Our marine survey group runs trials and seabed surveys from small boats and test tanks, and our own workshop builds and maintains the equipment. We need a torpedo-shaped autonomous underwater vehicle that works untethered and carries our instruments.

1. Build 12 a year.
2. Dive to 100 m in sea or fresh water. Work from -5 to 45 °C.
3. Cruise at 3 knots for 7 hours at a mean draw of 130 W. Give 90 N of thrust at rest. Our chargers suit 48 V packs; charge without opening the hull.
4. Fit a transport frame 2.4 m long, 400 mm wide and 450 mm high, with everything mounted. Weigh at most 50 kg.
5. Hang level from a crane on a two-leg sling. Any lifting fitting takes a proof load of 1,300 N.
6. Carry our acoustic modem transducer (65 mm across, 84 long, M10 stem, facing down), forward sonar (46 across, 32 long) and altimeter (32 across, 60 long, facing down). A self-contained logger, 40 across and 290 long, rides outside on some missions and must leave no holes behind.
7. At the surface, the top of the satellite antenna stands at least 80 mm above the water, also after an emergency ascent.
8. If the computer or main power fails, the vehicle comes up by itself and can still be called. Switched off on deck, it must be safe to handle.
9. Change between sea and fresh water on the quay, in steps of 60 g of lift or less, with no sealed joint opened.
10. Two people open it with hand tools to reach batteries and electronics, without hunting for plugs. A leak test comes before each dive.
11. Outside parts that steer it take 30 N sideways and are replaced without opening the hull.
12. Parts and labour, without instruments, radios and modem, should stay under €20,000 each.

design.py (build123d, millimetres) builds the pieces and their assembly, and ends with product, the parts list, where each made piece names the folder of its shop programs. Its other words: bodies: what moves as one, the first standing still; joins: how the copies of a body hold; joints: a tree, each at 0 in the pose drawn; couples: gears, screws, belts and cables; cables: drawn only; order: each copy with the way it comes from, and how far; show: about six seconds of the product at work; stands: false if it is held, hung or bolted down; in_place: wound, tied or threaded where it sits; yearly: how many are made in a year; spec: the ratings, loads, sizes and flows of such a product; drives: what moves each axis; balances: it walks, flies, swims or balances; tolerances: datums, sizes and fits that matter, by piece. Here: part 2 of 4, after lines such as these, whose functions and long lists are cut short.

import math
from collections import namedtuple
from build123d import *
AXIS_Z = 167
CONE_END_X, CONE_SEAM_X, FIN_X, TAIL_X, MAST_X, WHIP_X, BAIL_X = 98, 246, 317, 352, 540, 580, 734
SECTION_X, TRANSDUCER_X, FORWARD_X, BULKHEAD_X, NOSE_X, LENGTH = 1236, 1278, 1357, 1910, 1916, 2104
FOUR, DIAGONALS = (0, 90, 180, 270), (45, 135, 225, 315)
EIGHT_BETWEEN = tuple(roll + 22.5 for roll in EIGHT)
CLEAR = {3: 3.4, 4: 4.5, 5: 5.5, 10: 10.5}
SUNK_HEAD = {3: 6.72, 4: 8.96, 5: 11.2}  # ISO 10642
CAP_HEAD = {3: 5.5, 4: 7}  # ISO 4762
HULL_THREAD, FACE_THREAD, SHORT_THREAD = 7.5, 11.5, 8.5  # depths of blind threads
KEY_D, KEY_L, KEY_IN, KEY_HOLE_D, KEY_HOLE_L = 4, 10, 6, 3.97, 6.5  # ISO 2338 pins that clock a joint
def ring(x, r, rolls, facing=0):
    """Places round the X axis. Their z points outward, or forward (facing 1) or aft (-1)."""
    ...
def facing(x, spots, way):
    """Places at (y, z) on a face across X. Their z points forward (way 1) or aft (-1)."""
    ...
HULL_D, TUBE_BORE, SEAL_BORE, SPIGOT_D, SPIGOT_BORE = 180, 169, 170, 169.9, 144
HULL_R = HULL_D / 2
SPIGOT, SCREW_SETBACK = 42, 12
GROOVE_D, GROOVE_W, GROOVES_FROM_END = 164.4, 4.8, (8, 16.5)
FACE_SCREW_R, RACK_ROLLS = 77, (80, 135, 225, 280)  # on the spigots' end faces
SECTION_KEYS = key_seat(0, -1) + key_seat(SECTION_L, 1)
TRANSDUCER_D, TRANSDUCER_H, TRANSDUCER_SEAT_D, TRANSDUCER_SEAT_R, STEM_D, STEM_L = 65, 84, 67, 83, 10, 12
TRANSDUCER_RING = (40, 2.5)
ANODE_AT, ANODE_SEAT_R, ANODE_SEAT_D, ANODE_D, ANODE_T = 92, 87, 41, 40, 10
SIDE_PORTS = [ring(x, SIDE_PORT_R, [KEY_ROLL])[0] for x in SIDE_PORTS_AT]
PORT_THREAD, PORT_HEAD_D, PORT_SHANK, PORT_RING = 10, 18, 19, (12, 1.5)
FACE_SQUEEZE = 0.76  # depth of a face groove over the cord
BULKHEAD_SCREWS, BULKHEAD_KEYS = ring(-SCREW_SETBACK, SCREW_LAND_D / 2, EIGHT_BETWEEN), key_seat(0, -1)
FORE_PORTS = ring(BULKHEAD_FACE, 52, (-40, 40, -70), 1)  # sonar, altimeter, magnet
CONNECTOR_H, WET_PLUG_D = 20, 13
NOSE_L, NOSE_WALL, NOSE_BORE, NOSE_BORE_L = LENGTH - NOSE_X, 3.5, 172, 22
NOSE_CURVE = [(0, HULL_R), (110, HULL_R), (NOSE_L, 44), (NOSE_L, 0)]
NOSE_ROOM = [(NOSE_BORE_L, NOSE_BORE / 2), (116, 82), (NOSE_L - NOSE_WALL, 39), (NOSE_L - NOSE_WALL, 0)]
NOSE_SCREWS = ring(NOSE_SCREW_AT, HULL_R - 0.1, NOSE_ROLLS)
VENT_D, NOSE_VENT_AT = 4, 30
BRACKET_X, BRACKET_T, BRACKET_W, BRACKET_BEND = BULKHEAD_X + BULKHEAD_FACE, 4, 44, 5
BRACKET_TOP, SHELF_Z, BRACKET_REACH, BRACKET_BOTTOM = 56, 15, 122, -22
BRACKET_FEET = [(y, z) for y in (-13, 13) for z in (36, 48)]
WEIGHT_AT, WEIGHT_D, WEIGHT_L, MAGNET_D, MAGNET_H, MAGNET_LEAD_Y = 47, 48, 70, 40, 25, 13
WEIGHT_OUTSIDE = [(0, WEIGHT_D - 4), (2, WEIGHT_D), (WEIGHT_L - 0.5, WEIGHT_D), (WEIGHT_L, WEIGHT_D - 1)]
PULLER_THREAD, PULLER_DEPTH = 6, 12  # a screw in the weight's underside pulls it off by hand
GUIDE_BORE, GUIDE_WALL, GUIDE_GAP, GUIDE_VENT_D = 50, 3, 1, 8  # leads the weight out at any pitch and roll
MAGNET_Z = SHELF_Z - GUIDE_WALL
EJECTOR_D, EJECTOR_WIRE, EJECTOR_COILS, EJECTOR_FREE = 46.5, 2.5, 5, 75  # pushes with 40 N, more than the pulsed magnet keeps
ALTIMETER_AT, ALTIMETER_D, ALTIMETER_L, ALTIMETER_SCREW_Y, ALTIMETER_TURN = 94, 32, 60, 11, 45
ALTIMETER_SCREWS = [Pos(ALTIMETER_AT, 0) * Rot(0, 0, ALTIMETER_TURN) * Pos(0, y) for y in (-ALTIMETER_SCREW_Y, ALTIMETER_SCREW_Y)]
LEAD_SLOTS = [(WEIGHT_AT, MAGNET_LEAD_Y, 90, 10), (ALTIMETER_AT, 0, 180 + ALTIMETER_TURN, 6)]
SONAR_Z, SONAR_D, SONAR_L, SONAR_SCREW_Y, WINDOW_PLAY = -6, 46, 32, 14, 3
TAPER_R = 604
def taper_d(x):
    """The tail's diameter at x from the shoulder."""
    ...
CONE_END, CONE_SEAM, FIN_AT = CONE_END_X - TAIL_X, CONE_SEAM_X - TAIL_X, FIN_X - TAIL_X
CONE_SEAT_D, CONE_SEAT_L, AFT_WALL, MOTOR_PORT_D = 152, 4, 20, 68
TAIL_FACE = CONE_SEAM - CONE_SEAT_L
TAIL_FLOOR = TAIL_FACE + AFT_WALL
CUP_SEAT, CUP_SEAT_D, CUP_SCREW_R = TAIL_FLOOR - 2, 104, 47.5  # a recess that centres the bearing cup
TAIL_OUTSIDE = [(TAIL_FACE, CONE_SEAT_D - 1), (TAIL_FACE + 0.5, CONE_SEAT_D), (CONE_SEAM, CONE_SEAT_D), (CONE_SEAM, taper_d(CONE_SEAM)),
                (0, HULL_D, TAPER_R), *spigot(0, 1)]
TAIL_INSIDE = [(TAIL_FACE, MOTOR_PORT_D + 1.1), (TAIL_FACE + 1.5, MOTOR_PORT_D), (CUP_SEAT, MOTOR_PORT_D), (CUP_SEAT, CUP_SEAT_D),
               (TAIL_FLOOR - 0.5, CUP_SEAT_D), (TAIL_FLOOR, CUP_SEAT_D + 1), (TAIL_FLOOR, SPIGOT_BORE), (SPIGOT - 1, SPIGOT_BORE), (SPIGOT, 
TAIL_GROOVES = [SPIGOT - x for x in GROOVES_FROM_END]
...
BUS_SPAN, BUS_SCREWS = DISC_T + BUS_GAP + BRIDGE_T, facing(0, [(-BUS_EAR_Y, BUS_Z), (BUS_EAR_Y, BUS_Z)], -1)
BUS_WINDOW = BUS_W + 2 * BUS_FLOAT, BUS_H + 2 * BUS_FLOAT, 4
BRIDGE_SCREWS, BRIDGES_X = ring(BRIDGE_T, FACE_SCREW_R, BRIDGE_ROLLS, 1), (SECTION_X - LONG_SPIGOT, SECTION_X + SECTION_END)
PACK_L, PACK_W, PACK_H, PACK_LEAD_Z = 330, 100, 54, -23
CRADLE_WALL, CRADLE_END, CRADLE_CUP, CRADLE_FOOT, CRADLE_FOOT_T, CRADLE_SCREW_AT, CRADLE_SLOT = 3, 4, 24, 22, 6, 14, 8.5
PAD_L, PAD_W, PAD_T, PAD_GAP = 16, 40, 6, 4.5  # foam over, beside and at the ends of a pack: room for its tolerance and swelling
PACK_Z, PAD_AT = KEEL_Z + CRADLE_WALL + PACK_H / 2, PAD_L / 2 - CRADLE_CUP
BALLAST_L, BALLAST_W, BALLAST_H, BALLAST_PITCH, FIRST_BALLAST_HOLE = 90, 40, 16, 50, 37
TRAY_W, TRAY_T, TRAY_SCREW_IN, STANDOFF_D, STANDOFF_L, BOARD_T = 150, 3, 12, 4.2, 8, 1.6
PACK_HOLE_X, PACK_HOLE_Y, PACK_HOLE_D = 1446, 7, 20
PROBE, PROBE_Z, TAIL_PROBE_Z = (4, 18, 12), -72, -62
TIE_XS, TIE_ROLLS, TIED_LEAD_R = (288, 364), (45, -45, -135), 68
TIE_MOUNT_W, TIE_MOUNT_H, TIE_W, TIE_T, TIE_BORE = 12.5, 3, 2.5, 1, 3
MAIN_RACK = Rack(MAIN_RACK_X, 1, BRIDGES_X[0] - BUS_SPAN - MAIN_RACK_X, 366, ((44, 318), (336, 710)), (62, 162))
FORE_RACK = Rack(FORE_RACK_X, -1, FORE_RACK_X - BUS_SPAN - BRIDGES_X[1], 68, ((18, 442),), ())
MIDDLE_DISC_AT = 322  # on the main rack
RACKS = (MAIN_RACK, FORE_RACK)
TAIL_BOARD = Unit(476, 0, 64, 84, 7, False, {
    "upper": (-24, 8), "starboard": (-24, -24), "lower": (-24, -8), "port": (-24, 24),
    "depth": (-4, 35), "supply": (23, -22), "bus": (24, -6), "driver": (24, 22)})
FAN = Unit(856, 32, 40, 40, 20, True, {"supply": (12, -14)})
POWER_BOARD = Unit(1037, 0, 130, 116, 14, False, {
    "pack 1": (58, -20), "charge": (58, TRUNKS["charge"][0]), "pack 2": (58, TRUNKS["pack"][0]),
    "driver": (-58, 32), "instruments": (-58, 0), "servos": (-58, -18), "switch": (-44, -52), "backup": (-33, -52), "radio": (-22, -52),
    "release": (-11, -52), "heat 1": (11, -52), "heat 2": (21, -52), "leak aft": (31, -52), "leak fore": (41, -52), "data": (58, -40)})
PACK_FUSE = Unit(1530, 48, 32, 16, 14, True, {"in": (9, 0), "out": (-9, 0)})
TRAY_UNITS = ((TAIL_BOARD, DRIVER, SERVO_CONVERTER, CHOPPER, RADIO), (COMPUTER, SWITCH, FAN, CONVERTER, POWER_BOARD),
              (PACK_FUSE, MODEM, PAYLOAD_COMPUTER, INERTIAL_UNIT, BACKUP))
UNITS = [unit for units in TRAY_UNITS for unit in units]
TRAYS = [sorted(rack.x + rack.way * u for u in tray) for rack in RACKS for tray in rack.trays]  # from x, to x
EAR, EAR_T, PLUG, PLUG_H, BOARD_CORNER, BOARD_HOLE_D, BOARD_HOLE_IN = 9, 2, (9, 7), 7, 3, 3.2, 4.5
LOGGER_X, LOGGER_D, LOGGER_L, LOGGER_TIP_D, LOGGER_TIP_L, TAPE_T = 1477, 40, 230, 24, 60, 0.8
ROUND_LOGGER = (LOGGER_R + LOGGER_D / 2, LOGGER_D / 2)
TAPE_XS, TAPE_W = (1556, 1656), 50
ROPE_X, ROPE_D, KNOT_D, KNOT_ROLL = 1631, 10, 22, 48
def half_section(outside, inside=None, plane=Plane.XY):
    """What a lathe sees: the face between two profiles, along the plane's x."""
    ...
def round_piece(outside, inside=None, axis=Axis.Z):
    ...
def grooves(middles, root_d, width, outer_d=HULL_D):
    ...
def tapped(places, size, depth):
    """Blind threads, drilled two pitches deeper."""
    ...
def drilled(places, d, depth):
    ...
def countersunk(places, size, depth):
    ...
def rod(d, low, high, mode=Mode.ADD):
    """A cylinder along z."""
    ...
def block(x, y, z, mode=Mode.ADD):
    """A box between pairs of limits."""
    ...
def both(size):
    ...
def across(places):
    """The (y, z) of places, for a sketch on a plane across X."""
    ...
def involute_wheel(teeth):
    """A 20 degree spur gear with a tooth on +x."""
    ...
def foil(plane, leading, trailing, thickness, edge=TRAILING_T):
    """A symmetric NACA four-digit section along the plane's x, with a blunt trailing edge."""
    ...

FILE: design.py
def make_nose_fairing():
    with BuildPart() as nose:
        with BuildSketch():
            with BuildLine():
                Bezier(*NOSE_CURVE)
                Line(NOSE_CURVE[-1], NOSE_ROOM[-1])
                Bezier(*NOSE_ROOM)
                Polyline(NOSE_ROOM[0], (0, NOSE_BORE / 2), NOSE_CURVE[0])
            make_face()
        revolve(axis=Axis.X)
        countersunk(NOSE_SCREWS, 4, 8)
        drilled(ring(NOSE_VENT_AT, HULL_R, (-10, 10)), VENT_D, 8)
        for at, d in ((WEIGHT_AT, GUIDE_BORE), (ALTIMETER_AT, ALTIMETER_D)):  # openings underneath
            drilled(ring(BRACKET_X + at - NOSE_X, HULL_R, [180]), d + WINDOW_PLAY, 30)
    return nose.part


def lead_slots():
    with BuildSketch() as slots:
        for x, y, angle, width in LEAD_SLOTS:
            with Locations(Pos(x, y) * Rot(0, 0, angle)):
                SlotCenterPoint((BRACKET_W / 2, 0), (BRACKET_W, 0), width)
    return slots.sketch


def make_nose_bracket():
    front, shelf_top = BRACKET_REACH - BRACKET_T, SHELF_Z + BRACKET_T
    with BuildPart() as bracket:
        with BuildSketch(Plane.XZ) as side:
            Polygon((0, BRACKET_TOP), (0, SHELF_Z), (front, SHELF_Z), (front, BRACKET_BOTTOM), (BRACKET_REACH, BRACKET_BOTTOM),
                    (BRACKET_REACH, shelf_top), (BRACKET_T, shelf_top), (BRACKET_T, BRACKET_TOP), align=None)
            for corners, r in ((((0, SHELF_Z), (BRACKET_REACH, shelf_top)), BRACKET_BEND + BRACKET_T),
                               (((BRACKET_T, shelf_top), (front, SHELF_Z)), BRACKET_BEND)):
                fillet([side.vertices().sort_by_distance((x, z, 0))[0] for x, z in corners], r)
        extrude(amount=BRACKET_W / 2, both=True)
        drilled(facing(0, BRACKET_FEET, 1) + facing(front, [(y, SONAR_Z) for y in both(2 * SONAR_SCREW_Y)], 1), CLEAR[4], BRACKET_T + 1)
        drilled([Pos(0, 0, SHELF_Z) * place for place in (Pos(WEIGHT_AT, 0), *ALTIMETER_SCREWS)], CLEAR[4], BRACKET_T + 1)
        extrude(Pos(0, 0, SHELF_Z) * lead_slots(), BRACKET_T, dir=(0, 0, 1), mode=Mode.SUBTRACT)
    return bracket.part


def make_weight_guide():
    """A sleeve from the shelf to the nose's skin; the magnet clamps its roof, and two lips keep it from turning."""
    outer, nose_base = GUIDE_BORE + 2 * GUIDE_WALL, NOSE_X - BRACKET_X - WEIGHT_AT
    room = [(nose_base + x, max(r - GUIDE_GAP, 0)) for x, r in NOSE_ROOM]
    with BuildPart() as guide:
        with BuildSketch():
            with BuildLine():
                Bezier(*room)
                Polyline(room[-1], (room[0][0], 0), room[0])
            make_face()
        revolve(axis=Axis.X)
        rod(outer, -HULL_R, SHELF_Z + GUIDE_WALL, Mode.INTERSECT)
        rod(GUIDE_BORE, -HULL_R, MAGNET_Z, Mode.SUBTRACT)
        block(both(outer), both(BRACKET_W + 2 * PRINT_PLAY), (SHELF_Z, SHELF_Z + GUIDE_WALL), Mode.SUBTRACT)
        drilled([(0, 0, SHELF_Z)], CLEAR[4], GUIDE_WALL + 1)
        drilled([(0, MAGNET_LEAD_Y, SHELF_Z)], WET_PLUG_D + 2, GUIDE_WALL + 1)  # passes the magnet's plug
        drilled([Rot(90, 0, 0)], GUIDE_VENT_D, outer)  # lets water in behind the weight
    return guide.part


def make_ejector_spring():
    return make_sleeve(EJECTOR_D - 2 * EJECTOR_WIRE, EJECTOR_D, 0, MAGNET_H)


def make_drop_weight():
    with BuildPart() as weight:
        revolve(half_section(WEIGHT_OUTSIDE, plane=Plane.ZX), Axis.Z)
        tapped([Rot(180, 0, 0)], PULLER_THREAD, PULLER_DEPTH)
    return weight.part


def trim_outline():
    with BuildSketch() as outline:
        Polygon((0, 0), (TRIM_L, 0), (TRIM_L, TRIM_NARROW), (TRIM_L - TRIM_TAPER, TRIM_W), (0, TRIM_W), align=None)
        fillet(outline.vertices(), 2)
        with Locations(TRIM_HOLE):
            Circle(CLEAR[4] / 2, mode=Mode.SUBTRACT)
    return outline.sketch


def make_trim_weight():
    with BuildPart() as weight:
        extrude(trim_outline(), TRIM_T)
    return weight.part


def make_trim_spacer():
    return make_trim_weight()


def bail_outline():
    """An arch on two flared feet."""
    outer, inner = BAIL_HALF[:2], BAIL_HALF[2:]
    corners = [*outer, *[(-x, y, r) for x, y, r in outer[::-1] + inner[::-1]], *inner]
    with BuildSketch() as outline:
        Polygon(*[corner[:2] for corner in corners], align=None)
        for x, y, r in corners:
            if r:
                fillet(outline.vertices().sort_by_distance((x, y, 0))[0], r)
    return outline.sketch


def make_bail():
    with BuildPart() as bail:
        extrude(bail_outline(), BAIL_T / 2, both=True)
        rims = bail.edges().group_by(Axis.Z)[0] + bail.edges().group_by(Axis.Z)[-1]
        fillet([edge for edge in rims if edge.center().Y > 0.5], BAIL_EDGE)
    return bail.part


def make_mast_foot():
    with BuildPart() as foot:
        revolve(half_section(FOOT_OUTSIDE, FOOT_INSIDE, Plane.ZX), Axis.Z)
        drilled([Pos(0, 0, FOOT_H) * MAST_DIMPLE], 4, POST_D / 2)  # M4
    return foot.part


def make_mast_post():
    with BuildPart() as post:
        revolve(half_section(POST_OUTSIDE, plane=Plane.ZX), Axis.Z)
        revolve(Plane.ZX * grooves(POST_GROOVES, FOOT_BORE - 2 * SMALL_GROOVE_DEPTH, SMALL_GROOVE_W, POST_D), Axis.Z, mode=Mode.SUBTRACT)
        Hole(POST_BORE / 2)
        with Locations(MAST_DIMPLE):
            rod(MAST_DIMPLE_D, 0, MAST_SCREW_L, Mode.SUBTRACT)
    return post.part


def make_whip_boss():
    with BuildPart() as boss:
        revolve(half_section(BOSS_OUTSIDE, plane=Plane.ZX), Axis.Z)
        Hole(PORT_THREAD / 2)  # M10
    return boss.part


def head_outline(inset=0.0):
    with BuildSketch() as outline:
        with Locations((HEAD_AT, 0)):
            RectangleRounded(HEAD_L - 2 * inset, HEAD_W - 2 * inset, HEAD_CORNER - inset)
    return outline.sketch


def make_antenna_head():
    with BuildPart() as head:
        extrude(head_outline(), HEAD_H)
        fillet(head.edges().group_by(Axis.Z)[-1], HEAD_EDGE)
        fillet(head.edges().group_by(Axis.Z)[0], HEAD_EDGE - 1)
        extrude(head_outline(HEAD_WALL), HEAD_H - HEAD_WALL, mode=Mode.SUBTRACT)
        extrude(head_outline(HEAD_RIM), BASE_T, mode=Mode.SUBTRACT)
    return head.part


def make_antenna_base():
    with BuildPart() as base:
        extrude(head_outline(HEAD_RIM + BASE_GAP), BASE_T)
        Hole(POST_SPIGOT_D / 2 + GLUE_GAP)
    return base.part


# ======== Tail and thruster
def inner_flat():
    """The seat of a thrust washer, milled in from the tail housing's open end."""
    with BuildSketch(Plane.YZ.offset(FIN_AT - INNER_FLAT_PAST)) as seat:
        with PolarLocations(INNER_FLAT_R - INNER_FLAT_CORNER, 4):
            SlotCenterToCenter(INNER_FLAT_W, 2 * INNER_FLAT_CORNER, rotation=90)
    return seat.sketch


def make_tail_housing():
    gland = round_piece(GLAND)
    with BuildPart() as tail:
        revolve(half_section(TAIL_OUTSIDE, TAIL_INSIDE), Axis.X)
        revolve(grooves(TAIL_GROOVES, GROOVE_D, GROOVE_W), Axis.X, mode=Mode.SUBTRACT)
        extrude(inner_flat(), SPIGOT - FIN_AT + INNER_FLAT_PAST, dir=(1, 0, 0), mode=Mode.SUBTRACT)
        with Locations(*ring(FIN_AT, FIN_SEAT_R, FOUR)):
            add(gland, mode=Mode.SUBTRACT)
            Hole(LAND_D / 2, 16)
        tapped(TAIL_SCREWS, 5, HULL_THREAD)
        tapped(TAIL_RACK_SCREWS + TAIL_MOTOR_SCREWS + TAIL_CONE_SCREWS, 4, FACE_THREAD)
        tapped(TAIL_CUP_SCREWS, 4, SHORT_THREAD)
        drilled(TAIL_KEYS, KEY_HOLE_D, KEY_HOLE_L)
        drilled(AFT_PORTS, PORT_THREAD, AFT_WALL + 1)
    return tail.part


def cone_body():
    return round_piece([(CONE_END, taper_d(CONE_END)), (CONE_SEAM, taper_d(CONE_SEAM), TAPER_R)], axis=Axis.X)


def well_outline(z, grow):
    """Two trim plates side by side, from below."""
    half = [(WELL_X - u, WELL_PLAY + v) for u, v in ((0, TRIM_W), (TRIM_L - TRIM_TAPER, TRIM_W), (TRIM_L, TRIM_NARROW))]
    with BuildSketch(Plane.XY.offset(z)) as outline:
        Polygon(*half, *[(x, -y) for x, y in reversed(half)], align=None)
        offset(amount=grow) if grow else fillet(outline.vertices(), 2)
    return outline.sketch


def trim_well():
    """Its walls and roof, open toward the lugs and clear of the motor."""
    body = cone_body()
    with BuildPart() as well:
        extrude(well_outline(WELL_Z + WELL_ROOF, WELL_PLAY + WELL_WALL), -HULL_R)
        add(body, mode=Mode.INTERSECT)
        block((WELL_X + WELL_PLAY, 0), both(HULL_D), both(HULL_D), Mode.SUBTRACT)
        block((CONE_END, 0), both(ROOF_GAP), (WELL_Z, 0), Mode.SUBTRACT)
        drilled(facing(CONE_END, [(0, 0)], 1), MOTOR_ROOM_D, -CONE_END)
        drilled([place for place in TAIL_CONE_SCREWS if place.position.Z < -CONE_SCREW_R / 2], SLOT_W, TAIL_FACE - CONE_END - SLOT_L)  # for the driver
    return well.part


def make_tail_cone():
    lip, seat_d, neck_d = CONE_END + CONE_LIP, CONE_SEAT_D + CONE_PLAY, NECK_D + CONE_PLAY
    body, well = cone_body(), trim_well()
    with BuildPart() as cone:
        add(body)
        revolve(half_section([(CONE_END, neck_d), (lip, neck_d), (lip, taper_d(lip) - 2.2 * CONE_WALL),
                              (TAIL_FACE, seat_d, TAPER_R), (CONE_SEAM, seat_d)]), Axis.X, mode=Mode.SUBTRACT)
        with Locations(*ring(TAIL_FACE, 0, EIGHT_BETWEEN)):
            block((-LUG_T, 0), both(LUG_W), (LUG_FROM, LUG_TO))
        add(well)
        extrude(well_outline(WELL_Z, WELL_PLAY), -HULL_R, mode=Mode.SUBTRACT)
        drilled(WELL_SCREWS, WELL_INSERT_D, WELL_ROOF + 1)
        drilled(TAIL_CONE_SCREWS, CLEAR[4], LUG_T + 1)
        drilled(CONE_VENTS, VENT_D, CONE_WALL + 2)
        with BuildSketch(Plane.YZ.offset(CONE_END)):
            with PolarLocations((SLOT_FROM + SLOT_TO) / 2, len(EIGHT_BETWEEN), EIGHT_BETWEEN[0]):
                SlotOverall(SLOT_TO - SLOT_FROM, SLOT_W)
        extrude(amount=SLOT_L, mode=Mode.SUBTRACT)
    return cone.part


def make_trim_cover():
    """Clamps both stacks in the well, flush with the cone's keel."""
    body = cone_body()
    with BuildPart() as cover:
        extrude(well_outline(COVER_Z, 0), -HULL_R)
        add(body, mode=Mode.INTERSECT)
        with Locations(*[place * Pos(0, 0, WELL_Z - COVER_Z + COVER_SEAT) for place in WELL_SCREWS]):
            rod(CAP_HEAD[4] + 1, 0, 10, Mode.SUBTRACT)
            Hole(CLEAR[4] / 2, COVER_SEAT + 1)
    return cover.part


def make_motor_housing():
    with BuildPart() as housing:
        revolve(half_section(MOTOR_OUTSIDE, MOTOR_INSIDE), Axis.X)
        revolve(grooves(MOTOR_GROOVES, MOTOR_GROOVE_D, MOTOR_GROOVE_W), Axis.X, mode=Mode.SUBTRACT)
        revolve(grooves([SEAL_FACE_X - CLIP_GROOVE_W / 2], NECK_BORE, CLIP_GROOVE_W, CLIP_GROOVE_D), Axis.X, mode=Mode.SUBTRACT)
        drilled(MOTOR_FLANGE_SCREWS, CLEAR[4], MOTOR_FLANGE_T + 1)
        tapped(DUCT_SCREWS, 4, FACE_THREAD)
        tapped(SHIELD_SCREWS, 3, SHORT_THREAD)
    return housing.part


def make_seal_cartridge():
    """Holds both shaft seals, and the aft bearing against its shoulder."""
    with BuildPart() as cartridge:
        revolve(half_section(CARTRIDGE_OUTSIDE, CARTRIDGE_INSIDE), Axis.X)
        revolve(grooves(CARTRIDGE_GROOVES, BEARING_D - 2 * SMALL_GROOVE_DEPTH, SMALL_GROOVE_W), Axis.X, mode=Mode.SUBTRACT)
    return cartridge.part


def make_bearing_shield():
    with BuildPart() as shield:
        revolve(half_section(SHIELD_OUTSIDE, SHIELD_INSIDE), Axis.X)
        drilled(SHIELD_HOLES, CLEAR[3], SHIELD_T + 1)
        drilled(SHIELD_WIRE_HOLES, WIRE_HOLE_D, SHIELD_TO - SHIELD_FROM + 1)
    return shield.part

def make_propeller_shaft():
    with BuildPart() as shaft:
        revolve(half_section(SHAFT_OUTSIDE), Axis.X)
        revolve(grooves([AFT_BEARING_X - SHAFT_GROOVE_W / 2], SHAFT_GROOVE_D, SHAFT_GROOVE_W), Axis.X, mode=Mode.SUBTRACT)
        tapped(facing(SHAFT_X, [(0, 0)], -1), 4, SHAFT_THREAD)
        drilled([(DRIVE_PIN_X, 0, 0)], PIN_D, PROP_BORE)
    return shaft.part


def make_spinner():
    return round_piece(SPINNER_OUTSIDE, SPINNER_INSIDE, Axis.X)


def propeller_blade():
    """One right-handed blade of constant pitch, along z."""
    sections = []
    for r, chord, thickness in BLADE_ROWS:
        lean = math.atan(PROP_PITCH / (2 * math.pi * r))
        plane = Plane(((PROP_X + PROP_END_X) / 2, 0, r), x_dir=(math.sin(lean), -math.cos(lean), 0), z_dir=(0, 0, 1))
        sections.append(foil(plane, chord / 2, -chord / 2, thickness, 1))
    with BuildPart() as blade:
        loft(sections)
        with Locations((PROP_X, 0, 0)):
            Cylinder(PROP_D / 2, 2 * PROP_END_X, rotation=(0, 90, 0), mode=Mode.INTERSECT)
    return blade.part


def make_propeller():
    blade, bore, slot = propeller_blade(), PROP_BORE + 0.2, PIN_D + PRINT_PLAY
    with BuildPart() as propeller:
        revolve(half_section([(PROP_X, HUB_D), (PROP_END_X, HUB_D)]), Axis.X)
        with Locations(*ring(0, 0, range(0, 360, 360 // BLADES))):
            add(blade)
        drilled(facing(PROP_X, [(0, 0)], 1), bore, PROP_END_X)
        block((DRIVE_PIN_X - slot / 2, PROP_END_X), both(slot), both(DRIVE_PIN_L + 1), Mode.SUBTRACT)
    return propeller.part


def make_duct():
    socket = NECK_D + PRINT_PLAY
    with BuildPart() as duct:
        with BuildSketch():
            with BuildLine():
                Spline(*DUCT_SKIN)
                Polyline(DUCT_SKIN[-1], (PROP_X + 2, DUCT_THROAT_R), (DUCT_AFT_X, DUCT_THROAT_R + 1), DUCT_SKIN[0])
            make_face()
        revolve(axis=Axis.X)
        for place in ring(STRUT_X, NECK_D / 2 + 1, DIAGONALS):
            extrude(foil(Plane(place), STRUT_CHORD / 2, -STRUT_CHORD / 2, STRUT_T), STRUT_TO - NECK_D / 2 - 1, dir=place.z_axis.direction)
        revolve(half_section([(DUCT_HUB_X, DUCT_HUB_D), (DUCT_HUB_END, DUCT_HUB_END_D)],
                             [(DUCT_HUB_X, DUCT_HUB_BORE), (NECK_X, DUCT_HUB_BORE), (NECK_X, socket), (DUCT_HUB_END, socket)]), Axis.X)
        with Locations(*ring(DUCT_HUB_X, DUCT_SCREW_R, FOUR, -1)):
            CounterBoreHole(CLEAR[4] / 2, 4, DUCT_SCREW_X - DUCT_HUB_X, NECK_X - DUCT_HUB_X)
    return duct.part


# ======== Fins and their drives
def fin_skin():
    with BuildPart() as skin:
        loft([foil(Plane.XY.offset(z), *section) for z, *section in (FIN_ROOT, FIN_TIP)])
    return skin.part


def blade_plan():
    """The blade from the side: its root follows the tail, its trailing corner is rounded."""
    aft, fore = BLADE_CORNER[0][0], FIN_ROOT[1] + 4
    root = [(x, taper_d(FIN_AT + x) / 2 + FIN_GAP) for x in (aft, 0, -FIN_AT)]
    with BuildSketch(Plane.XZ) as plan:
        with BuildLine():
            ThreePointArc(*root)
            Polyline(root[-1], (fore, HULL_R + FIN_GAP), (fore, BLADE_TOP), BLADE_CORNER[-1])
            ThreePointArc(*BLADE_CORNER)
            Line(BLADE_CORNER[0], root[0])
        make_face()
    return plan.sketch


def make_fin():
    skin, (boss_d, boss_end_d, boss_end) = fin_skin(), STOCK_BOSS
    with BuildPart() as fin:
        add(skin)
        revolve(half_section([(FIN_ROOT[0] + 5, boss_d), (boss_end, boss_end_d, 150)], plane=Plane.ZX), Axis.Z)
        extrude(blade_plan(), boss_d, both=True, mode=Mode.INTERSECT)
        rod(STOCK_D + PRINT_PLAY, FIN_ROOT[0], TANG_R + 0.5, Mode.SUBTRACT)
        with BuildSketch(Plane.XY.offset(TANG_R)):  # two flats take the shaft's torque
            Circle((STOCK_D + PRINT_PLAY) / 2)
            Rectangle(TANG_W + PRINT_PLAY, 2 * STOCK_D, mode=Mode.INTERSECT)
        extrude(amount=STOCK_END_R + 0.5 - TANG_R, mode=Mode.SUBTRACT)
        with BuildSketch(Plane.YZ):  # the way in for the insert and its screw
            with Locations((0, FIN_SCREW_R)):
                Circle(FIN_ACCESS_D / 2)
        extrude(amount=FIN_ROOT[1], mode=Mode.SUBTRACT)
        with BuildSketch(Plane.YZ):
            with Locations((0, FIN_SCREW_R)):
                RegularPolygon(INSERT_AF / 2 + GLUE_GAP, 6, major_radius=False, rotation=30)
        extrude(amount=-TANG_W / 2 - INSERT_LENGTH, mode=Mode.SUBTRACT)
        drilled([(x, 0, BLADE_TOP) for x in PEGS], PEG_HOLE_D, PEG_L + 1)
    return fin.part


def make_fin_tip():
    """A bonded extension that enlarges the blade and takes the knocks."""
    skin = fin_skin()
    with BuildPart() as tip:
        add(skin)
        extrude(blade_plan(), STOCK_BOSS[0], both=True, mode=Mode.SUBTRACT)
        block(both(200), both(40), (0, BLADE_CORNER[0][1]), Mode.SUBTRACT)
        with Locations(*[(x, 0) for x in PEGS]):
            rod(PEG_D, BLADE_TOP - PEG_L, BLADE_TOP + 1)
    return tip.part


def make_fin_shaft():
    with BuildPart() as shaft:
        revolve(half_section(STOCK_OUTSIDE, plane=Plane.ZX), Axis.Z)
        for side in ((-STOCK_D, -TANG_W / 2), (TANG_W / 2, STOCK_D)):
            block(side, both(STOCK_D), (TANG_R, STOCK_END_R), Mode.SUBTRACT)
        drilled(facing(0, [(0, FIN_SCREW_R)], 1), CLEAR[3], STOCK_D)
        drilled(facing(0, [(0, GEAR_SCREW_R)], 1), 4, STOCK_D)  # M4
    return shaft.part


def make_fin_bush():
    return round_piece(BUSH_OUTSIDE, BUSH_INSIDE)


def make_fin_gear():
    with BuildPart() as gear:
        extrude(involute_wheel(GEAR_TEETH), GEAR_FACE)
        revolve(half_section([(0, GEAR_HUB_D), *GEAR_OUTSIDE[-2:]], plane=Plane.ZX), Axis.Z)
        revolve(half_section(GEAR_INSIDE, plane=Plane.ZX), Axis.Z, mode=Mode.SUBTRACT)
        drilled([(STOP_PIN_AT, 0, 0)], STOP_PIN_HOLE_D, GEAR_FACE + 1)
        countersunk([GEAR_SCREW_SEAT], 4, GEAR_HUB_D + 1)
    return gear.part


def make_pinion():
    with BuildPart() as pinion:
        extrude(involute_wheel(PINION_TEETH), GEAR_FACE)
        Hole(PINION_BORE / 2)
        countersunk([(x, y, GEAR_FACE) for x, y in HORN_SCREWS], 3, GEAR_FACE + 1)
    return pinion.part


def make_bearing_cup():
    with BuildPart() as cup:
        revolve(half_section(CUP_OUTSIDE, CUP_INSIDE), Axis.X)
        drilled(CUP_BUSHES, INNER_BUSH_D, (CUP_D - CUP_BORE) / 2 + 1)
        drilled(TAIL_CUP_SCREWS, CLEAR[4], CUP_FOOT_T + 1)
        with BuildSketch(Plane.YZ.offset(CUP_SEAT)):
            with Locations((0, CUP_FOOT_D / 2)):
                SlotOverall(CUP_FOOT_D - 2 * CUP_NOTCH_R, CUP_NOTCH_W, rotation=90)
        extrude(amount=CUP_FOOT_T, mode=Mode.SUBTRACT)
        tapped(CUP_HOLDER_SCREWS, 3, SHORT_THREAD)
    return cup.part


def holder_outline(x):
    """Four arms, each with a boss for a screw of the plate."""
    with BuildSketch(Plane.YZ.offset(x)) as outline:
        Rectangle(HOLDER_ARM, 2 * SERVO_R)
        Rectangle(2 * SERVO_R, HOLDER_ARM)
        with Locations(*across(PLATE_SCREWS)):
            Circle(PLATE_BOSS_D / 2)
    return outline.sketch


def holder_holes():
    """Pilots for the servos' screws, and ways for the leads of servos and thruster."""
    with Locations(*ring(0, 0, FOUR)):
        drilled([(GEAR_CENTRES + x, y, SERVO_R) for x, y in SERVO_HOLES], SERVO_PILOT_D, SERVO_PILOT_L)
    drilled(facing(0, [(0, 0)], 1), HOLDER_TUNNEL, POCKET_TO + PLATE_T)
    drilled(ring(0, WINDOW_R, DIAGONALS, 1), WINDOW_D, POCKET_TO + PLATE_T)


def make_servo_holder():
    flange, pilot = CUP_RIM + HOLDER_FLANGE_T, CUP_RIM - HOLDER_PILOT_L
    with BuildPart() as holder:
        extrude(holder_outline(CUP_RIM), POCKET_TO - CUP_RIM)
        revolve(half_section([(pilot, HOLDER_PILOT_D - 1), (pilot + 0.5, HOLDER_PILOT_D), (CUP_RIM, HOLDER_PILOT_D), (CUP_RIM, HOLDER_D),
                              (flange, HOLDER_D)]), Axis.X)
        with Locations(*ring(0, 0, FOUR)):
            for cheek in ((-CHEEK_SPAN / 2, -CHEEK_GAP / 2), (CHEEK_GAP / 2, CHEEK_SPAN / 2)):  # the fin's stops
                block((CUP_RIM, flange), cheek, (HOLDER_ARM, CHEEK_TOP))
            block((POCKET_FROM, POCKET_TO), both(SERVO_W + POCKET_PLAY), (0, SERVO_R + 1), Mode.SUBTRACT)
            block((BOOT_WINDOW_FROM, POCKET_FROM), both(BOOT_WINDOW_W), (0, BOOT_WINDOW_R), Mode.SUBTRACT)
        holder_holes()
        drilled(PLATE_SCREWS, SERVO_PILOT_D, SERVO_PILOT_L)
        drilled(ring(flange, HOLDER_SCREW_R, DIAGONALS, 1), CLEAR[3], HOLDER_FLANGE_T + 1)
    return holder.part


def make_servo_plate():
    """Closes the four pockets, and carries the servos' fore lugs."""
    with BuildPart() as plate:
        extrude(holder_outline(POCKET_TO), PLATE_T)
        holder_holes()
        with Locations(*[place * Pos(0, 0, PLATE_T) for place in PLATE_SCREWS]):
            CounterBoreHole(1.6, 3, PLATE_T - PLATE_GRIP, PLATE_T)
    return plate.part


# ======== Racks
def rack_ring_outline():
    with BuildSketch() as outline:
        Circle(DISC_D / 2)
        Circle(RING_BORE / 2, mode=Mode.SUBTRACT)
    return outline.sketch


def make_rack_ring():
    with BuildPart() as end:
        extrude(Plane.YZ * rack_ring_outline(), RING_T)
        countersunk(RAIL_SCREWS, 4, RING_T + 1)
        drilled(ring(RING_T, FACE_SCREW_R, RACK_ROLLS, 1), CLEAR[4], RING_T + 1)
    return end.part


def disc_outline(mouth, sill, window, window_z):
    """Open at the top for the cables and the aerials' stems."""
    with BuildSketch() as outline:
        Circle(DISC_D / 2)
        with Locations((0, sill)):
            RectangleRounded(mouth, DISC_D, 2, align=(Align.CENTER, Align.MIN), mode=Mode.SUBTRACT)
        fillet(outline.vertices().group_by(Axis.Y)[-1], 3)
        with Locations((0, window_z)):
            RectangleRounded(*window, 14, mode=Mode.SUBTRACT)
    return outline.sketch


def rack_disc_outline():
    disc = disc_outline(DISC_MOUTH, DISC_SILL, DISC_WINDOW, DISC_WINDOW_Z)
    with BuildSketch() as outline:
        add(disc)
        with Locations(*TOP_RAILS):
            Rectangle(BEAM_T + RAIL_PLAY, BEAM_H + RAIL_PLAY, mode=Mode.SUBTRACT)
        with Locations(*KEEL_RAILS):
            Rectangle(RAIL + RAIL_PLAY, RAIL + RAIL_PLAY, mode=Mode.SUBTRACT)
    return outline.sketch


def make_rack_disc():
    with BuildPart() as disc:
        extrude(Plane.YZ * rack_disc_outline(), DISC_T)
        drilled(DISC_SCREWS, 4, SET_SCREW_L + 1)
    return disc.part


def end_disc_outline():
    disc = disc_outline(END_MOUTH, END_SILL, END_WINDOW, END_WINDOW_Z)
    with BuildSketch() as outline:
        add(disc)
        with Locations((0, BUS_Z)):
            RectangleRounded(*BUS_WINDOW, mode=Mode.SUBTRACT)
    return outline.sketch


def make_end_disc():
    with BuildPart() as disc:
        extrude(Plane.YZ * end_disc_outline(), DISC_T)
        drilled(END_SCREWS, CLEAR[4], DISC_T + 1)
        drilled(BUS_SCREWS, 3, DISC_T + 1)  # M3
    return disc.part


def bridge_outline():
    with BuildSketch() as outline:
        Circle(DISC_D / 2)
        with Locations((0, BRIDGE_Z[0])):
            Rectangle(DISC_D, BRIDGE_Z[1] - BRIDGE_Z[0], align=(Align.CENTER, Align.MIN), mode=Mode.INTERSECT)
        fillet(outline.vertices(), 3)
        with Locations((0, BUS_Z)):
            RectangleRounded(*BUS_WINDOW, mode=Mode.SUBTRACT)
    return outline.sketch


def make_connector_bridge():
    with BuildPart() as bridge:
        extrude(Plane.YZ * bridge_outline(), BRIDGE_T)
        drilled(BRIDGE_SCREWS, CLEAR[4], BRIDGE_T + 1)
        drilled(BUS_SCREWS, 3, BRIDGE_T + 1)  # M3
    return bridge.part


def tray_screws(rack):
    return [u for start, end in rack.trays for u in (start + TRAY_SCREW_IN, end - TRAY_SCREW_IN)]


def cradle_screws(rack):
    return [rack.pack - PAD_GAP - CRADLE_SCREW_AT, rack.pack + PACK_L + PAD_GAP + CRADLE_SCREW_AT]


def ballast_holes(rack):
    return range(FIRST_BALLAST_HOLE, rack.length - 20, BALLAST_PITCH)


def top_rail_outline(rack):
    with BuildSketch() as outline:
        with Locations((RING_T, 0)):
            Rectangle(rack.length - RING_T, BEAM_H, align=(Align.MIN, Align.CENTER))
        with Locations(*[(u, 0) for u in range(FIRST_BEAM_SLOT, rack.length - BEAM_SLOT_PITCH // 2, BEAM_SLOT_PITCH)]):
            SlotOverall(*BEAM_SLOT, mode=Mode.SUBTRACT)
    return outline.sketch


def top_rail_threads(rack):
    """For the ring; and for the trays and the end disc."""
    return (facing(RING_T, [(0, z) for z in both(BEAM_SCREW_PITCH)], -1),
            [Pos(u, 0, BEAM_H / 2) for u in tray_screws(rack)] + facing(rack.length, [(0, 0)], 1))


def make_top_rail(rack):
    root, others = top_rail_threads(rack)
    with BuildPart() as rail:
        extrude(Plane.XZ * top_rail_outline(rack), BEAM_T / 2, both=True)
        tapped(root, 4, FACE_THREAD)
        tapped(others, 4, SHORT_THREAD)
    return rail.part


def make_keel_rail(rack):
    """It carries the battery cradles, and has a row of holes for the ballast."""
    with BuildPart() as rail:
        block((RING_T, rack.length), both(RAIL), both(RAIL))
        tapped(facing(RING_T, [(0, 0)], -1), 4, FACE_THREAD)
        tapped(facing(rack.length, [(0, 0)], 1), 4, SHORT_THREAD)
        drilled([(u, 0, 0) for u in cradle_screws(rack)], 4, RAIL)
        drilled([Pos(u, 0, 0) * Rot(90, 0, 0) for u in ballast_holes(rack)], CLEAR[4], RAIL)
    return rail.part


def make_main_top_rail():
    return make_top_rail(MAIN_RACK)


def make_main_keel_rail():
    return make_keel_rail(MAIN_RACK)


def make_forward_top_rail():
    return make_top_rail(FORE_RACK)


def make_forward_keel_rail():
    return make_keel_rail(FORE_RACK)


def ballast_screws():
    return [Pos(x, -BALLAST_W / 2, (BALLAST_H - RAIL) / 2) * Rot(90, 0, 0) for x in both(BALLAST_PITCH)]


def make_ballast_weight():
    with BuildPart() as weight:
        Box(BALLAST_L, BALLAST_W, BALLAST_H)
        tapped(ballast_screws(), 4, SHORT_THREAD)
    return weight.part


def make_battery_cradle():
    """A cup over one end of a pack, with a foot on the keel rails. x = 0 is the cup's floor."""
    width, height = PACK_W + 2 * PAD_GAP, PACK_H + PAD_GAP
    with BuildPart() as cradle:
        with BuildSketch(Plane.YZ.offset(-CRADLE_CUP)):
            with Locations((0, KEEL_Z)):
                RectangleRounded(width + 2 * CRADLE_WALL, height + 2 * CRADLE_WALL, 8, align=(Align.CENTER, Align.MIN))
        extrude(amount=CRADLE_CUP + CRADLE_END)
        with BuildSketch(Plane.YZ):
            with Locations((0, KEEL_Z + CRADLE_WALL)):
                RectangleRounded(width, height, 5, align=(Align.CENTER, Align.MIN))
        extrude(amount=-CRADLE_CUP, mode=Mode.SUBTRACT)
        with BuildSketch(Plane.YZ):
            with Locations((0, PACK_Z + 3)):
                RectangleRounded(PACK_W - 2 * PAD_L - 2, PACK_H - 22, 8)
        extrude(amount=CRADLE_END, mode=Mode.SUBTRACT)
        block((0, CRADLE_FOOT), both(2 * KEEL_RAILS[1][0] + 14), (KEEL_Z, KEEL_Z + CRADLE_FOOT_T))
        with BuildSketch(Plane.XY.offset(KEEL_Z)):
            with Locations(*[(CRADLE_SCREW_AT, y) for y, _ in KEEL_RAILS]):
                SlotOverall(CRADLE_SLOT, CLEAR[4])
        extrude(amount=CRADLE_FOOT_T, mode=Mode.SUBTRACT)
    return cradle.part


def fixings(unit):
    """A unit's screws, from its middle: one in each ear of a case, one in each corner of a board, and two more in the power board's middle."""
    if unit.cased:
        return [(x, 0) for x in both(unit.length + EAR)]
    columns = both(unit.length - 2 * BOARD_HOLE_IN) + ((0,) if unit is POWER_BOARD else ())
    return [(x, y) for x in columns for y in both(unit.width - 2 * BOARD_HOLE_IN)]


def tray_holes(k):
    """Of tray k, from its middle: the holes for the rail screws, for the standoffs, and those tapped M3."""
    middle, length = sum(TRAYS[k]) / 2, TRAYS[k][1] - TRAYS[k][0]
    rails = [(x, y) for x in both(length - 2 * TRAY_SCREW_IN) for y, _ in TOP_RAILS]
    return rails, *[[(unit.x + x - middle, unit.y + y) for unit in TRAY_UNITS[k] if unit.cased == cased for x, y in fixings(unit)] for cased in (False, True)]


def tray_outline(k):
    middle = sum(TRAYS[k]) / 2
    with BuildSketch() as outline:
        Rectangle(TRAYS[k][1] - TRAYS[k][0], TRAY_W)
        fillet(outline.vertices(), 4)
        if PACK_FUSE in TRAY_UNITS[k]:
            with Locations((PACK_HOLE_X - middle, PACK_HOLE_Y)):
                Circle(PACK_HOLE_D / 2, mode=Mode.SUBTRACT)
        with Locations(*tray_holes(k)[0]):
            Circle(CLEAR[4] / 2, mode=Mode.SUBTRACT)
    return outline.sketch


def make_tray(k):
    _, standoffs, threads = tray_holes(k)
    with BuildPart() as tray:
        extrude(tray_outline(k), TRAY_T)
        drilled(standoffs, STANDOFF_D, TRAY_T + 1)
        drilled(threads, 3, TRAY_T + 1)
    return tray.part


def make_drive_tray():
    return make_tray(0)


def make_control_tray():
    return make_tray(1)


def make_payload_tray():
    return make_tray(2)


def make_board(unit):
    with BuildPart() as board:
        with BuildSketch():
            RectangleRounded(unit.length, unit.width, BOARD_CORNER)
            with Locations(*fixings(unit)):
                Circle(BOARD_HOLE_D / 2, mode=Mode.SUBTRACT)
        extrude(amount=BOARD_T)
    return board.part


def make_tail_board():
    return make_board(TAIL_BOARD)


def make_power_board():
    return make_board(POWER_BOARD)


# ======== Bought units. Each has its outer shape and its mounting faces only; a bearing is its two rings
def plug_top(unit):
    """The height of a unit's plugs over its underside."""
    return (unit.height if unit.cased else BOARD_T) + PLUG_H


def make_bought_board(unit):
    """A board with its shield or finned heat sink in the middle, and its plugs."""
    bare, top = make_board(unit), BOARD_T + unit.height
    length, width = (8, 8) if unit.length < 50 else (unit.length / 4, unit.width / 2)
    with BuildPart() as board:
        add(bare)
        block(both(length), both(width), (BOARD_T, top))
        if unit.height > 12:
            with GridLocations(1, 4, 1, int(width / 4) - 1):
                block(both(length), both(2), (BOARD_T + 5, top), Mode.SUBTRACT)
        with Locations(*unit.sockets.values()):
            block(both(PLUG[0]), both(PLUG[1]), (BOARD_T, plug_top(unit)))
    return board.part


def make_cased_unit(unit):
    with BuildPart() as case:
        with BuildSketch():
            RectangleRounded(unit.length, unit.width, 3)
        extrude(amount=unit.height)
        chamfer(case.edges().group_by(Axis.Z)[-1], 1)
        with BuildSketch():
            RectangleRounded(unit.length + 2 * EAR, 14, 3)
        extrude(amount=EAR_T)
        drilled(fixings(unit), CLEAR[3], EAR_T + 1)
        with Locations(*unit.sockets.values()):
            block(both(PLUG[0]), both(PLUG[1]), (unit.height - 1, plug_top(unit)))
    return case.part


def bus_half():
    """x = 0 is the seat of its flange. Its contacts, guide pins and float springs are left out"""
    with BuildPart() as half:
        with BuildSketch(Plane.YZ.offset(-BUS_REAR)):
            with Locations((0, BUS_Z)):
                RectangleRounded(BUS_W, BUS_H, 2)
        extrude(amount=BUS_REAR + BUS_SPAN / 2)
        with BuildSketch(Plane.YZ):
            with Locations((0, BUS_Z)):
                SlotCenterToCenter(2 * BUS_EAR_Y, BUS_EAR_D)
        extrude(amount=-BUS_FLANGE_T)
        drilled(BUS_SCREWS, CLEAR[3], BUS_FLANGE_T + 1)
    return half.part


def make_bus_plug():
    half, (length, width, height) = bus_half(), TONGUE
    with BuildPart() as plug:
        add(half)
        with Locations((BUS_SPAN / 2, 0, BUS_Z)):
            block((0, length), both(width), both(height))
        chamfer(plug.edges().group_by(Axis.X)[-1], 1.5)
    return plug.part


def make_bus_socket():
    half, (length, width, height) = bus_half(), TONGUE
    with BuildPart() as socket:
        add(half)
        with Locations((BUS_SPAN / 2, 0, BUS_Z)):
            block((-length - 0.5, 0), both(width + 0.4), both(height + 0.4), Mode.SUBTRACT)
        chamfer(socket.faces().sort_by(Axis.X)[-1].inner_wires()[0].edges(), 1.5)
    return socket.part


def make_fan():
    case = make_cased_unit(FAN)
    with BuildPart() as fan:
        add(case)
        rod(24, 4, FAN.height, Mode.SUBTRACT)  # inlet
        block((-FAN.length / 2, 0), both(18), (5, FAN.height - 3), Mode.SUBTRACT)  # outlet, toward the computer
        rod(10, 4, FAN.height - 3)
        with PolarLocations(8, 9):
            block(both(7), both(0.8), (4, FAN.height - 4))
    return fan.part


def make_battery_pack():
    with BuildPart() as pack:
        with BuildSketch(Plane.YZ):
            RectangleRounded(PACK_W, PACK_H, 5.5)
        extrude(amount=PACK_L)
    return pack.part


def make_battery_pad():
    """Drawn squeezed, a few tenths into the pack"""
    with BuildPart() as pad:
        block(both(PAD_L), both(PAD_W), (-PAD_GAP - 0.4, 0))
    return pad.part


def make_packet(length, width, height, corner):
    with BuildPart() as packet:
        block(both(length), both(width), (0, height))
        fillet(packet.edges().group_by(Axis.Z)[-1], corner)
    return packet.part


def make_tie_mount():
    """Drawn in one with its bed of epoxy and its tie, which is closed on a lead of 3"""
    wall = SPIGOT_BORE / 2
    with BuildPart() as mount:
        block(both(TIE_MOUNT_W), both(TIE_MOUNT_W), (-TIE_MOUNT_H, 0))
        with Locations(Pos(0, 0, -wall) * Rot(0, 90, 0)):
            Cylinder(wall, TIE_MOUNT_W, mode=Mode.INTERSECT)
        with Locations(Pos(0, 0, TIED_LEAD_R - wall) * Rot(0, 90, 0)):
            Cylinder(TIE_BORE / 2 + TIE_T, TIE_W)
            Cylinder(TIE_BORE / 2, TIE_MOUNT_W, mode=Mode.SUBTRACT)
    return mount.part


def make_leak_probe():
    with BuildPart() as probe:
        block((0, PROBE[0]), both(PROBE[1]), both(PROBE[2]))
        with Locations(*[(PROBE[0], y, -3) for y in both(8)]):
            Box(2, 3, 4)  # electrodes
    return probe.part


def spline_outline():
    with BuildSketch() as outline:
        Polygon(*[((SPLINE_D / 2 - 0.25 * (k % 2)) * math.cos(k * math.pi / SPLINE_TEETH),
                   (SPLINE_D / 2 - 0.25 * (k % 2)) * math.sin(k * math.pi / SPLINE_TEETH)) for k in range(2 * SPLINE_TEETH)], align=None)
    return outline.sketch


def make_servo_case():
    with BuildPart() as case:
        with Locations((SERVO_MIDDLE, 0)):
            block(both(SERVO_L), both(SERVO_W), (-SERVO_BELOW, SERVO_ABOVE))
            fillet(case.edges().filter_by(Axis.Z), 1.5)
            block(both(LUG_SPAN), both(SERVO_W - 2), (0, SERVO_LUG_T))
        with Locations((BOOT_FROM, 0, SERVO_LEAD_R - SERVO_R)):
            block((-BOOT[0], 0), both(BOOT[1]), both(BOOT[2]))
        rod(14, SERVO_ABOVE, SERVO_DOME)
        rod(SPLINE_D + 0.15, 1, SERVO_DOME, Mode.SUBTRACT)
        drilled(SERVO_HOLES, 4.2, SERVO_LUG_T + 1)
    return case.part


def make_servo_output():
    with BuildPart() as output:
        rod(SPLINE_D + 0.1, 1, SERVO_DOME)
        extrude(Pos(0, 0, SERVO_DOME) * spline_outline(), SPLINE_TOP_R - SERVO_R - SERVO_DOME, dir=(0, 0, 1))
        drilled([(0, 0, SPLINE_TOP_R - SERVO_R)], 3, 7)
    return output.part


def make_servo_hub():
    """z = 0 is the face that carries the pinion."""
    with BuildPart() as hub:
        revolve(half_section([(HORN_R - GEAR_R, HORN_BOSS_D), (-HORN_T, HORN_BOSS_D), (-HORN_T, HORN_D), (0, HORN_D),
                              (0, PINION_BORE - 0.05), (1.5, PINION_BORE - 0.05), (2, PINION_BORE - 1)], plane=Plane.ZX), Axis.Z)
        extrude(Pos(0, 0, HORN_R - GEAR_R) * spline_outline(), SPLINE_TOP_R - HORN_R, dir=(0, 0, 1), mode=Mode.SUBTRACT)
        with Locations((0, 0, HORN_SCREW_R - GEAR_R)):
            CounterBoreHole(1.6, 3, 0, 3)
        drilled(HORN_SCREWS, 3, HORN_T)
    return hub.part


def make_fin_insert():
    with BuildPart() as insert:
        with BuildSketch(Plane.YZ):
            RegularPolygon(INSERT_AF / 2, 6, major_radius=False, rotation=30)
        extrude(amount=-INSERT_LENGTH)
        drilled(facing(0, [(0, 0)], 1), 3, 10)
    return insert.part


def make_x_ring():
    """10.2 x 2.62."""
    with BuildPart() as seal:
        with BuildSketch(Plane.XZ):
            with Locations(((STOCK_D + GLAND_D) / 4, 0)):
                Rectangle(1.8, 1.8)
                with GridLocations(1.5, 1.5, 2, 2):
                    Circle(0.56)
        revolve(axis=Axis.Z)
    return seal.part


def make_stator():
    with BuildPart() as stator:
        rod(WINDING_D, -WINDING_L, STATOR_L + WINDING_L)
        fillet(stator.edges().filter_by(GeomType.CIRCLE), 3)
        rod(STATOR_D - 0.05, 0, STATOR_L)
        Hole(STATOR_BORE / 2)
    return stator.part


def make_inner_bush():
    (flange_d, flange_t), d = INNER_BUSH_FLANGE, INNER_BUSH_D + 0.06
    return round_piece([(-INNER_BUSH_L, d - 0.6), (0.5 - INNER_BUSH_L, d), (0, d), (0, flange_d), (flange_t, flange_d)],
                       [(-INNER_BUSH_L, STEP_D + 0.03), (flange_t - 0.3, STEP_D + 0.03), (flange_t, STEP_D + 0.6)])


def make_seal_head():
    """Bellows, spring and carbon ring at their working length."""
    length, bore = SEAL_FACE_X - SEAL_HEAD_X, SEAL_LAND_D - 0.06
    return round_piece([(0, SEAL_HEAD_D), (length - 3, SEAL_HEAD_D), (length - 3, 15), (length, 15)], [(0, bore), (6, bore), (7, 11), (length, 11)])


def make_lip_seal():
    lip, d = BEARING_BORE - 0.3, LIP_SEAL_D + 0.2
    return round_piece([(0, d), (LIP_SEAL_W, d)], [(0, 13), (1, 13), (1.5, lip), (2.5, lip), (4, 11), (LIP_SEAL_W, 11)])


def make_anode():
    with BuildPart() as anode:
        rod(ANODE_D, 0, ANODE_T)
        fillet(anode.edges().group_by(Axis.Z)[-1], ANODE_T / 2)
        countersunk([(0, 0, ANODE_T)], 5, ANODE_T + 1)
    return anode.part

def make_grommet(hole_d, bore, length):
    return round_piece([(-length, hole_d + 0.3), (0, hole_d + 0.3), (0, hole_d + 3), (1.5, hole_d + 3)], [(-length, bore), (1.5, bore)])


def make_circlip():
    with BuildPart() as clip:
        with BuildSketch():
            Circle(CLIP_GROOVE_D / 2)
            with Locations((0.5, 0)):
                Circle(11.8, mode=Mode.SUBTRACT)
            with Locations((CLIP_BORE / 2, 0)):
                Rectangle(8, 7, mode=Mode.SUBTRACT)
        extrude(amount=CLIP_T)
    return clip.part


def make_shaft_clip():
    with BuildPart() as clip:
        with BuildSketch():
            with Locations((-0.3, 0)):
                Circle(6.3)
            Circle(SHAFT_GROOVE_D / 2, mode=Mode.SUBTRACT)
            with Locations((BEARING_BORE / 2, 0)):
                Rectangle(4, 1.5, mode=Mode.SUBTRACT)
        extrude(amount=SHAFT_CLIP_T)
    return clip.part


def face_groove(size):
    """The groove for a face O-ring, sunk into the underside at z = 0."""
    bore, cord = size
    return half_section([(0, bore + 2.5 * cord), (FACE_SQUEEZE * cord, bore + 2.5 * cord)],
                        [(0, bore - 0.2 * cord), (FACE_SQUEEZE * cord, bore - 0.2 * cord)], Plane.ZX)


def make_port_fitting(height, top_d):
    """An M10 bulkhead fitting; z = 0 is its seat."""
    with BuildPart() as fitting:
        rod(PORT_HEAD_D, 0, min(height, 7))
        rod(top_d, 0, height)
        chamfer(fitting.edges().group_by(Axis.Z)[-1], 0.8)
        rod(PORT_THREAD, -PORT_SHANK, 0)
        revolve(face_groove(PORT_RING), Axis.Z, mode=Mode.SUBTRACT)
        with Locations(*[(0, y) for y in both(PORT_HEAD_D + 2)]):  # spanner flats
            block(both(PORT_HEAD_D), both(4), (2.5, height), Mode.SUBTRACT)
    return fitting.part


def make_whip_aerial():
    tip = WHIP_H - WHIP_TIP_L
    with BuildPart() as whip:
        revolve(half_section([(-PORT_SHANK, PORT_THREAD), (0, PORT_THREAD), (0, WHIP_FOOT_D), (WHIP_FOOT_H - 4, WHIP_FOOT_D), (WHIP_FOOT_H, 14),
                              (WHIP_FOOT_H + 10, WHIP_D), (tip, WHIP_D), (tip + 4, WHIP_TIP_D), (WHIP_H - 2, WHIP_TIP_D), (WHIP_H, WHIP_TIP_D - 4)],
                             plane=Plane.ZX), Axis.Z)
        revolve(face_groove(PORT_RING), Axis.Z, mode=Mode.SUBTRACT)
        with Locations(*[(0, y) for y in both(WHIP_FLATS + 4)]):
            block(both(WHIP_FOOT_D), both(4), WHIP_FLATS_Z, Mode.SUBTRACT)
    return whip.part


def make_antenna_module():
    length, width, height = ANTENNA
    with BuildPart() as module:
        block(both(length), both(width), (0, height - 5))
        with GridLocations(length / 2, 1, 2, 1):
            block(both(25), both(25), (height - 5, height))  # ceramic patches
    return module.part


def make_transducer():
    with BuildPart() as transducer:
        rod(TRANSDUCER_D, 0, TRANSDUCER_H)
        fillet(transducer.edges().group_by(Axis.Z)[-1], 5)
        rod(STEM_D, -STEM_L, 0)
        revolve(face_groove(TRANSDUCER_RING), Axis.Z, mode=Mode.SUBTRACT)
    return transducer.part


def make_potted_unit(d, length, screws):
    """A potted sensor or magnet; z = 0 is its back, tapped M4."""
    with BuildPart() as unit:
        rod(d, 0, length)
        chamfer(unit.edges().group_by(Axis.Z)[-1], 1)
        drilled(screws, 4, 9)
    return unit.part


def make_altimeter():
    return make_potted_unit(ALTIMETER_D, ALTIMETER_L, [(0, y) for y in both(2 * ALTIMETER_SCREW_Y)])


def make_forward_sonar():
    return make_potted_unit(SONAR_D, SONAR_L, [(0, y) for y in both(2 * SONAR_SCREW_Y)])


def make_logger():
    end = LOGGER_L + LOGGER_TIP_L
    return round_piece([(0, LOGGER_D - 4), (2, LOGGER_D), (LOGGER_L, LOGGER_D), (LOGGER_L + 6, LOGGER_TIP_D), (end - 5, LOGGER_TIP_D),
                        (end, LOGGER_TIP_D - 10, 5)], axis=Axis.X)


def taut_outline(x, depth, keel_r, grow=0.0):
    """What tape drawn tight round the hull and a keel under it encloses, grown by its thickness."""
    big, small, drop = HULL_R + grow, keel_r + grow, depth - keel_r
    lean = math.acos((big - small) / drop)
    top, foot = (big * math.sin(lean), -big * math.cos(lean)), (small * math.sin(lean), -drop - small * math.cos(lean))
    with BuildSketch(Plane.YZ.offset(x)) as outline:
        with BuildLine():
            ThreePointArc(top, (0, big), (-top[0], top[1]))
            Line((-top[0], top[1]), (-foot[0], foot[1]))
            ThreePointArc((-foot[0], foot[1]), (0, -drop - small), foot)
            Line(foot, top)
        make_face()
    return outline.sketch


def make_tape_wrap():
    with BuildPart() as wrap:
        extrude(taut_outline(0, *ROUND_LOGGER, TAPE_T), TAPE_W, dir=(1, 0, 0))
        extrude(taut_outline(0, *ROUND_LOGGER), TAPE_W, dir=(1, 0, 0), mode=Mode.SUBTRACT)
    return wrap.part


def make_lashing():
    path = taut_outline(0, *ROUND_LOGGER, ROPE_D / 2).wire()
    with BuildPart() as rope:
        with BuildSketch(Plane(path @ 0, z_dir=path % 0)):
            Circle(ROPE_D / 2)
        sweep(path=path)
        with Locations(*ring(0, HULL_R + KNOT_D / 2 - 0.2, [KNOT_ROLL])):
            Sphere(KNOT_D / 2)
    return rope.part


# ======== Standard parts
def hexagon(af, z):
    with BuildSketch(Plane.XY.offset(z)) as outline:
        RegularPolygon(af / 2, 6, major_radius=False)
    return outline.sketch


def make_cap_screw(size, length):
    with BuildPart() as screw:
        rod(size, -length, 0)
        rod(CAP_HEAD[size], 0, size)
        extrude(hexagon({3: 2.5, 4: 3}[size], size / 2), size, mode=Mode.SUBTRACT)
    return screw.part


def make_sunk_screw(size, length):
    head = (SUNK_HEAD[size] - size) / 2
    with BuildPart() as screw:
        revolve(half_section([(-length, size), (-head, size), (0, SUNK_HEAD[size])], plane=Plane.ZX), Axis.Z)
        extrude(hexagon(size / 2 + 0.5, -0.6 * head), size, mode=Mode.SUBTRACT)
    return screw.part


def make_set_screw(length):
    with BuildPart() as screw:
        rod(4, -length, 0)
        extrude(hexagon(2, -2), 2, mode=Mode.SUBTRACT)
    return screw.part


def make_tapping_screw():
    return round_piece([(-9.5, 0.6), (-7.2, 2.9), (0, 2.9), (0, 5.5), (1.4, 5.5), (2.4, 3.6)])


def make_sleeve(bore, d, low, high):
    return round_piece([(low, d), (high, d)], [(low, bore), (high, bore)])


def make_dowel(d, length):
    return round_piece([(0, 0.8 * d), (0.1 * d, d), (length - 0.1 * d, d), (length, 0.8 * d)])


def make_o_ring(bore, cord):
    with BuildPart() as o_ring:
        Torus((bore + cord) / 2, cord / 2)
    return o_ring.part


# ======== Places in the vehicle
def station(x, y=0, z=0):
    return Pos(x, y, AXIS_Z + z)


def within(frame, places, lift=0.0):
    """A piece's places as they lie in the vehicle, lifted along their own z."""
    return [frame * place * Pos(0, 0, lift) for place in places]


def on_axis(x):
    return station(x) * Rot(0, 90, 0)


HULL, TAIL, SECTION, FORWARD, BULKHEAD, NOSE = (station(x) for x in (0, TAIL_X, SECTION_X, FORWARD_X, BULKHEAD_X, NOSE_X))
BRACKET, GUIDE, SHIELD, DOWN = station(BRACKET_X), station(BRACKET_X + WEIGHT_AT), station(MOTOR_END_X), Rot(180, 0, 0)
FINS = within(HULL, ring(FIN_X, 0, FOUR))
FIN_NAMES = ("upper rudder", "starboard plane", "lower rudder", "port plane")
SERVOS = [fin * Pos(GEAR_CENTRES, 0, SERVO_R) for fin in FINS]
OUTPUTS = [servo * Rot(0, 0, 180 / PINION_TEETH) for servo in SERVOS]
PINIONS = [output * Pos(0, 0, GEAR_R - SERVO_R) for output in OUTPUTS]
GEARS = [fin * Pos(0, 0, GEAR_R) for fin in FINS]
FOOT, BOSS, HEAD = station(MAST_X, 0, MAST_SEAT_R), station(WHIP_X, 0, WHIP_SEAT_R), station(MAST_X, 0, POST_TOP_R)
MAST, WHIP = FOOT * Pos(0, 0, FOOT_H), BOSS * Pos(0, 0, BOSS_H)
BAILS = [station(x, 0, HULL_R) * Rot(90, 0, 0) for x in (BAIL_X, FORE_BAIL_X)]
PORTS = within(TAIL, AFT_PORTS) + within(BULKHEAD, FORE_PORTS) + within(SECTION, SIDE_PORTS) + [WHIP]
KEYS = within(TAIL, TAIL_KEYS, -KEY_IN) + within(SECTION, SECTION_KEYS, -KEY_IN) + within(BULKHEAD, BULKHEAD_KEYS, -KEY_IN)
RACK_FRAMES = [station(rack.x) * Rot(0, 0, 90 - 90 * rack.way) for rack in RACKS]
ON_RACKS = list(zip(RACKS, RACK_FRAMES))
MIDDLE_DISC, END_DISCS = RACK_FRAMES[0] * Pos(MIDDLE_DISC_AT, 0, 0), [frame * Pos(rack.length, 0, 0) for rack, frame in ON_RACKS]
BRIDGES = [station(BRIDGES_X[0]) * Rot(0, 0, 180), station(BRIDGES_X[1])]
BUS_HALVES = [END_DISCS[0], *BRIDGES, END_DISCS[1]]  # from aft: plug, socket, plug, socket
CRADLES = [frame * end for rack, frame in ON_RACKS for end in (Pos(rack.pack - PAD_GAP, 0, 0) * Rot(0, 0, 180), Pos(rack.pack + PACK_L + PAD_GAP, 0, 0))]
BALLAST = [frame * Pos(u, KEEL_RAILS[0][0] + (RAIL + BALLAST_W) / 2, KEEL_Z - BALLAST_H / 2) for rack, frame in ON_RACKS for u in rack.ballast]
TRAY_FRAMES = [station(sum(tray) / 2, 0, DECK_Z) for tray in TRAYS]
PROBES = [TAIL * Pos(TAIL_FLOOR, 0, TAIL_PROBE_Z), *[frame * Pos(RING_T, 0, PROBE_Z) for frame in RACK_FRAMES]]
TIE_MOUNTS = within(TAIL, [place for x in TIE_XS for place in ring(x - TAIL_X, SPIGOT_BORE / 2, TIE_ROLLS)])
STANDOFFS = [station(unit.x + x, unit.y + y, DECK_Z) for unit in UNITS if not unit.cased for x, y in fixings(unit)]


def stack(seat, count, flipped):
    """Trim plates piled along a seat's z; those of the other side are turned over."""
    return [seat * Pos(0, 0, (k + flipped) * TRIM_T) * Rot(180 * flipped, 0, 0) for k in range(count)]
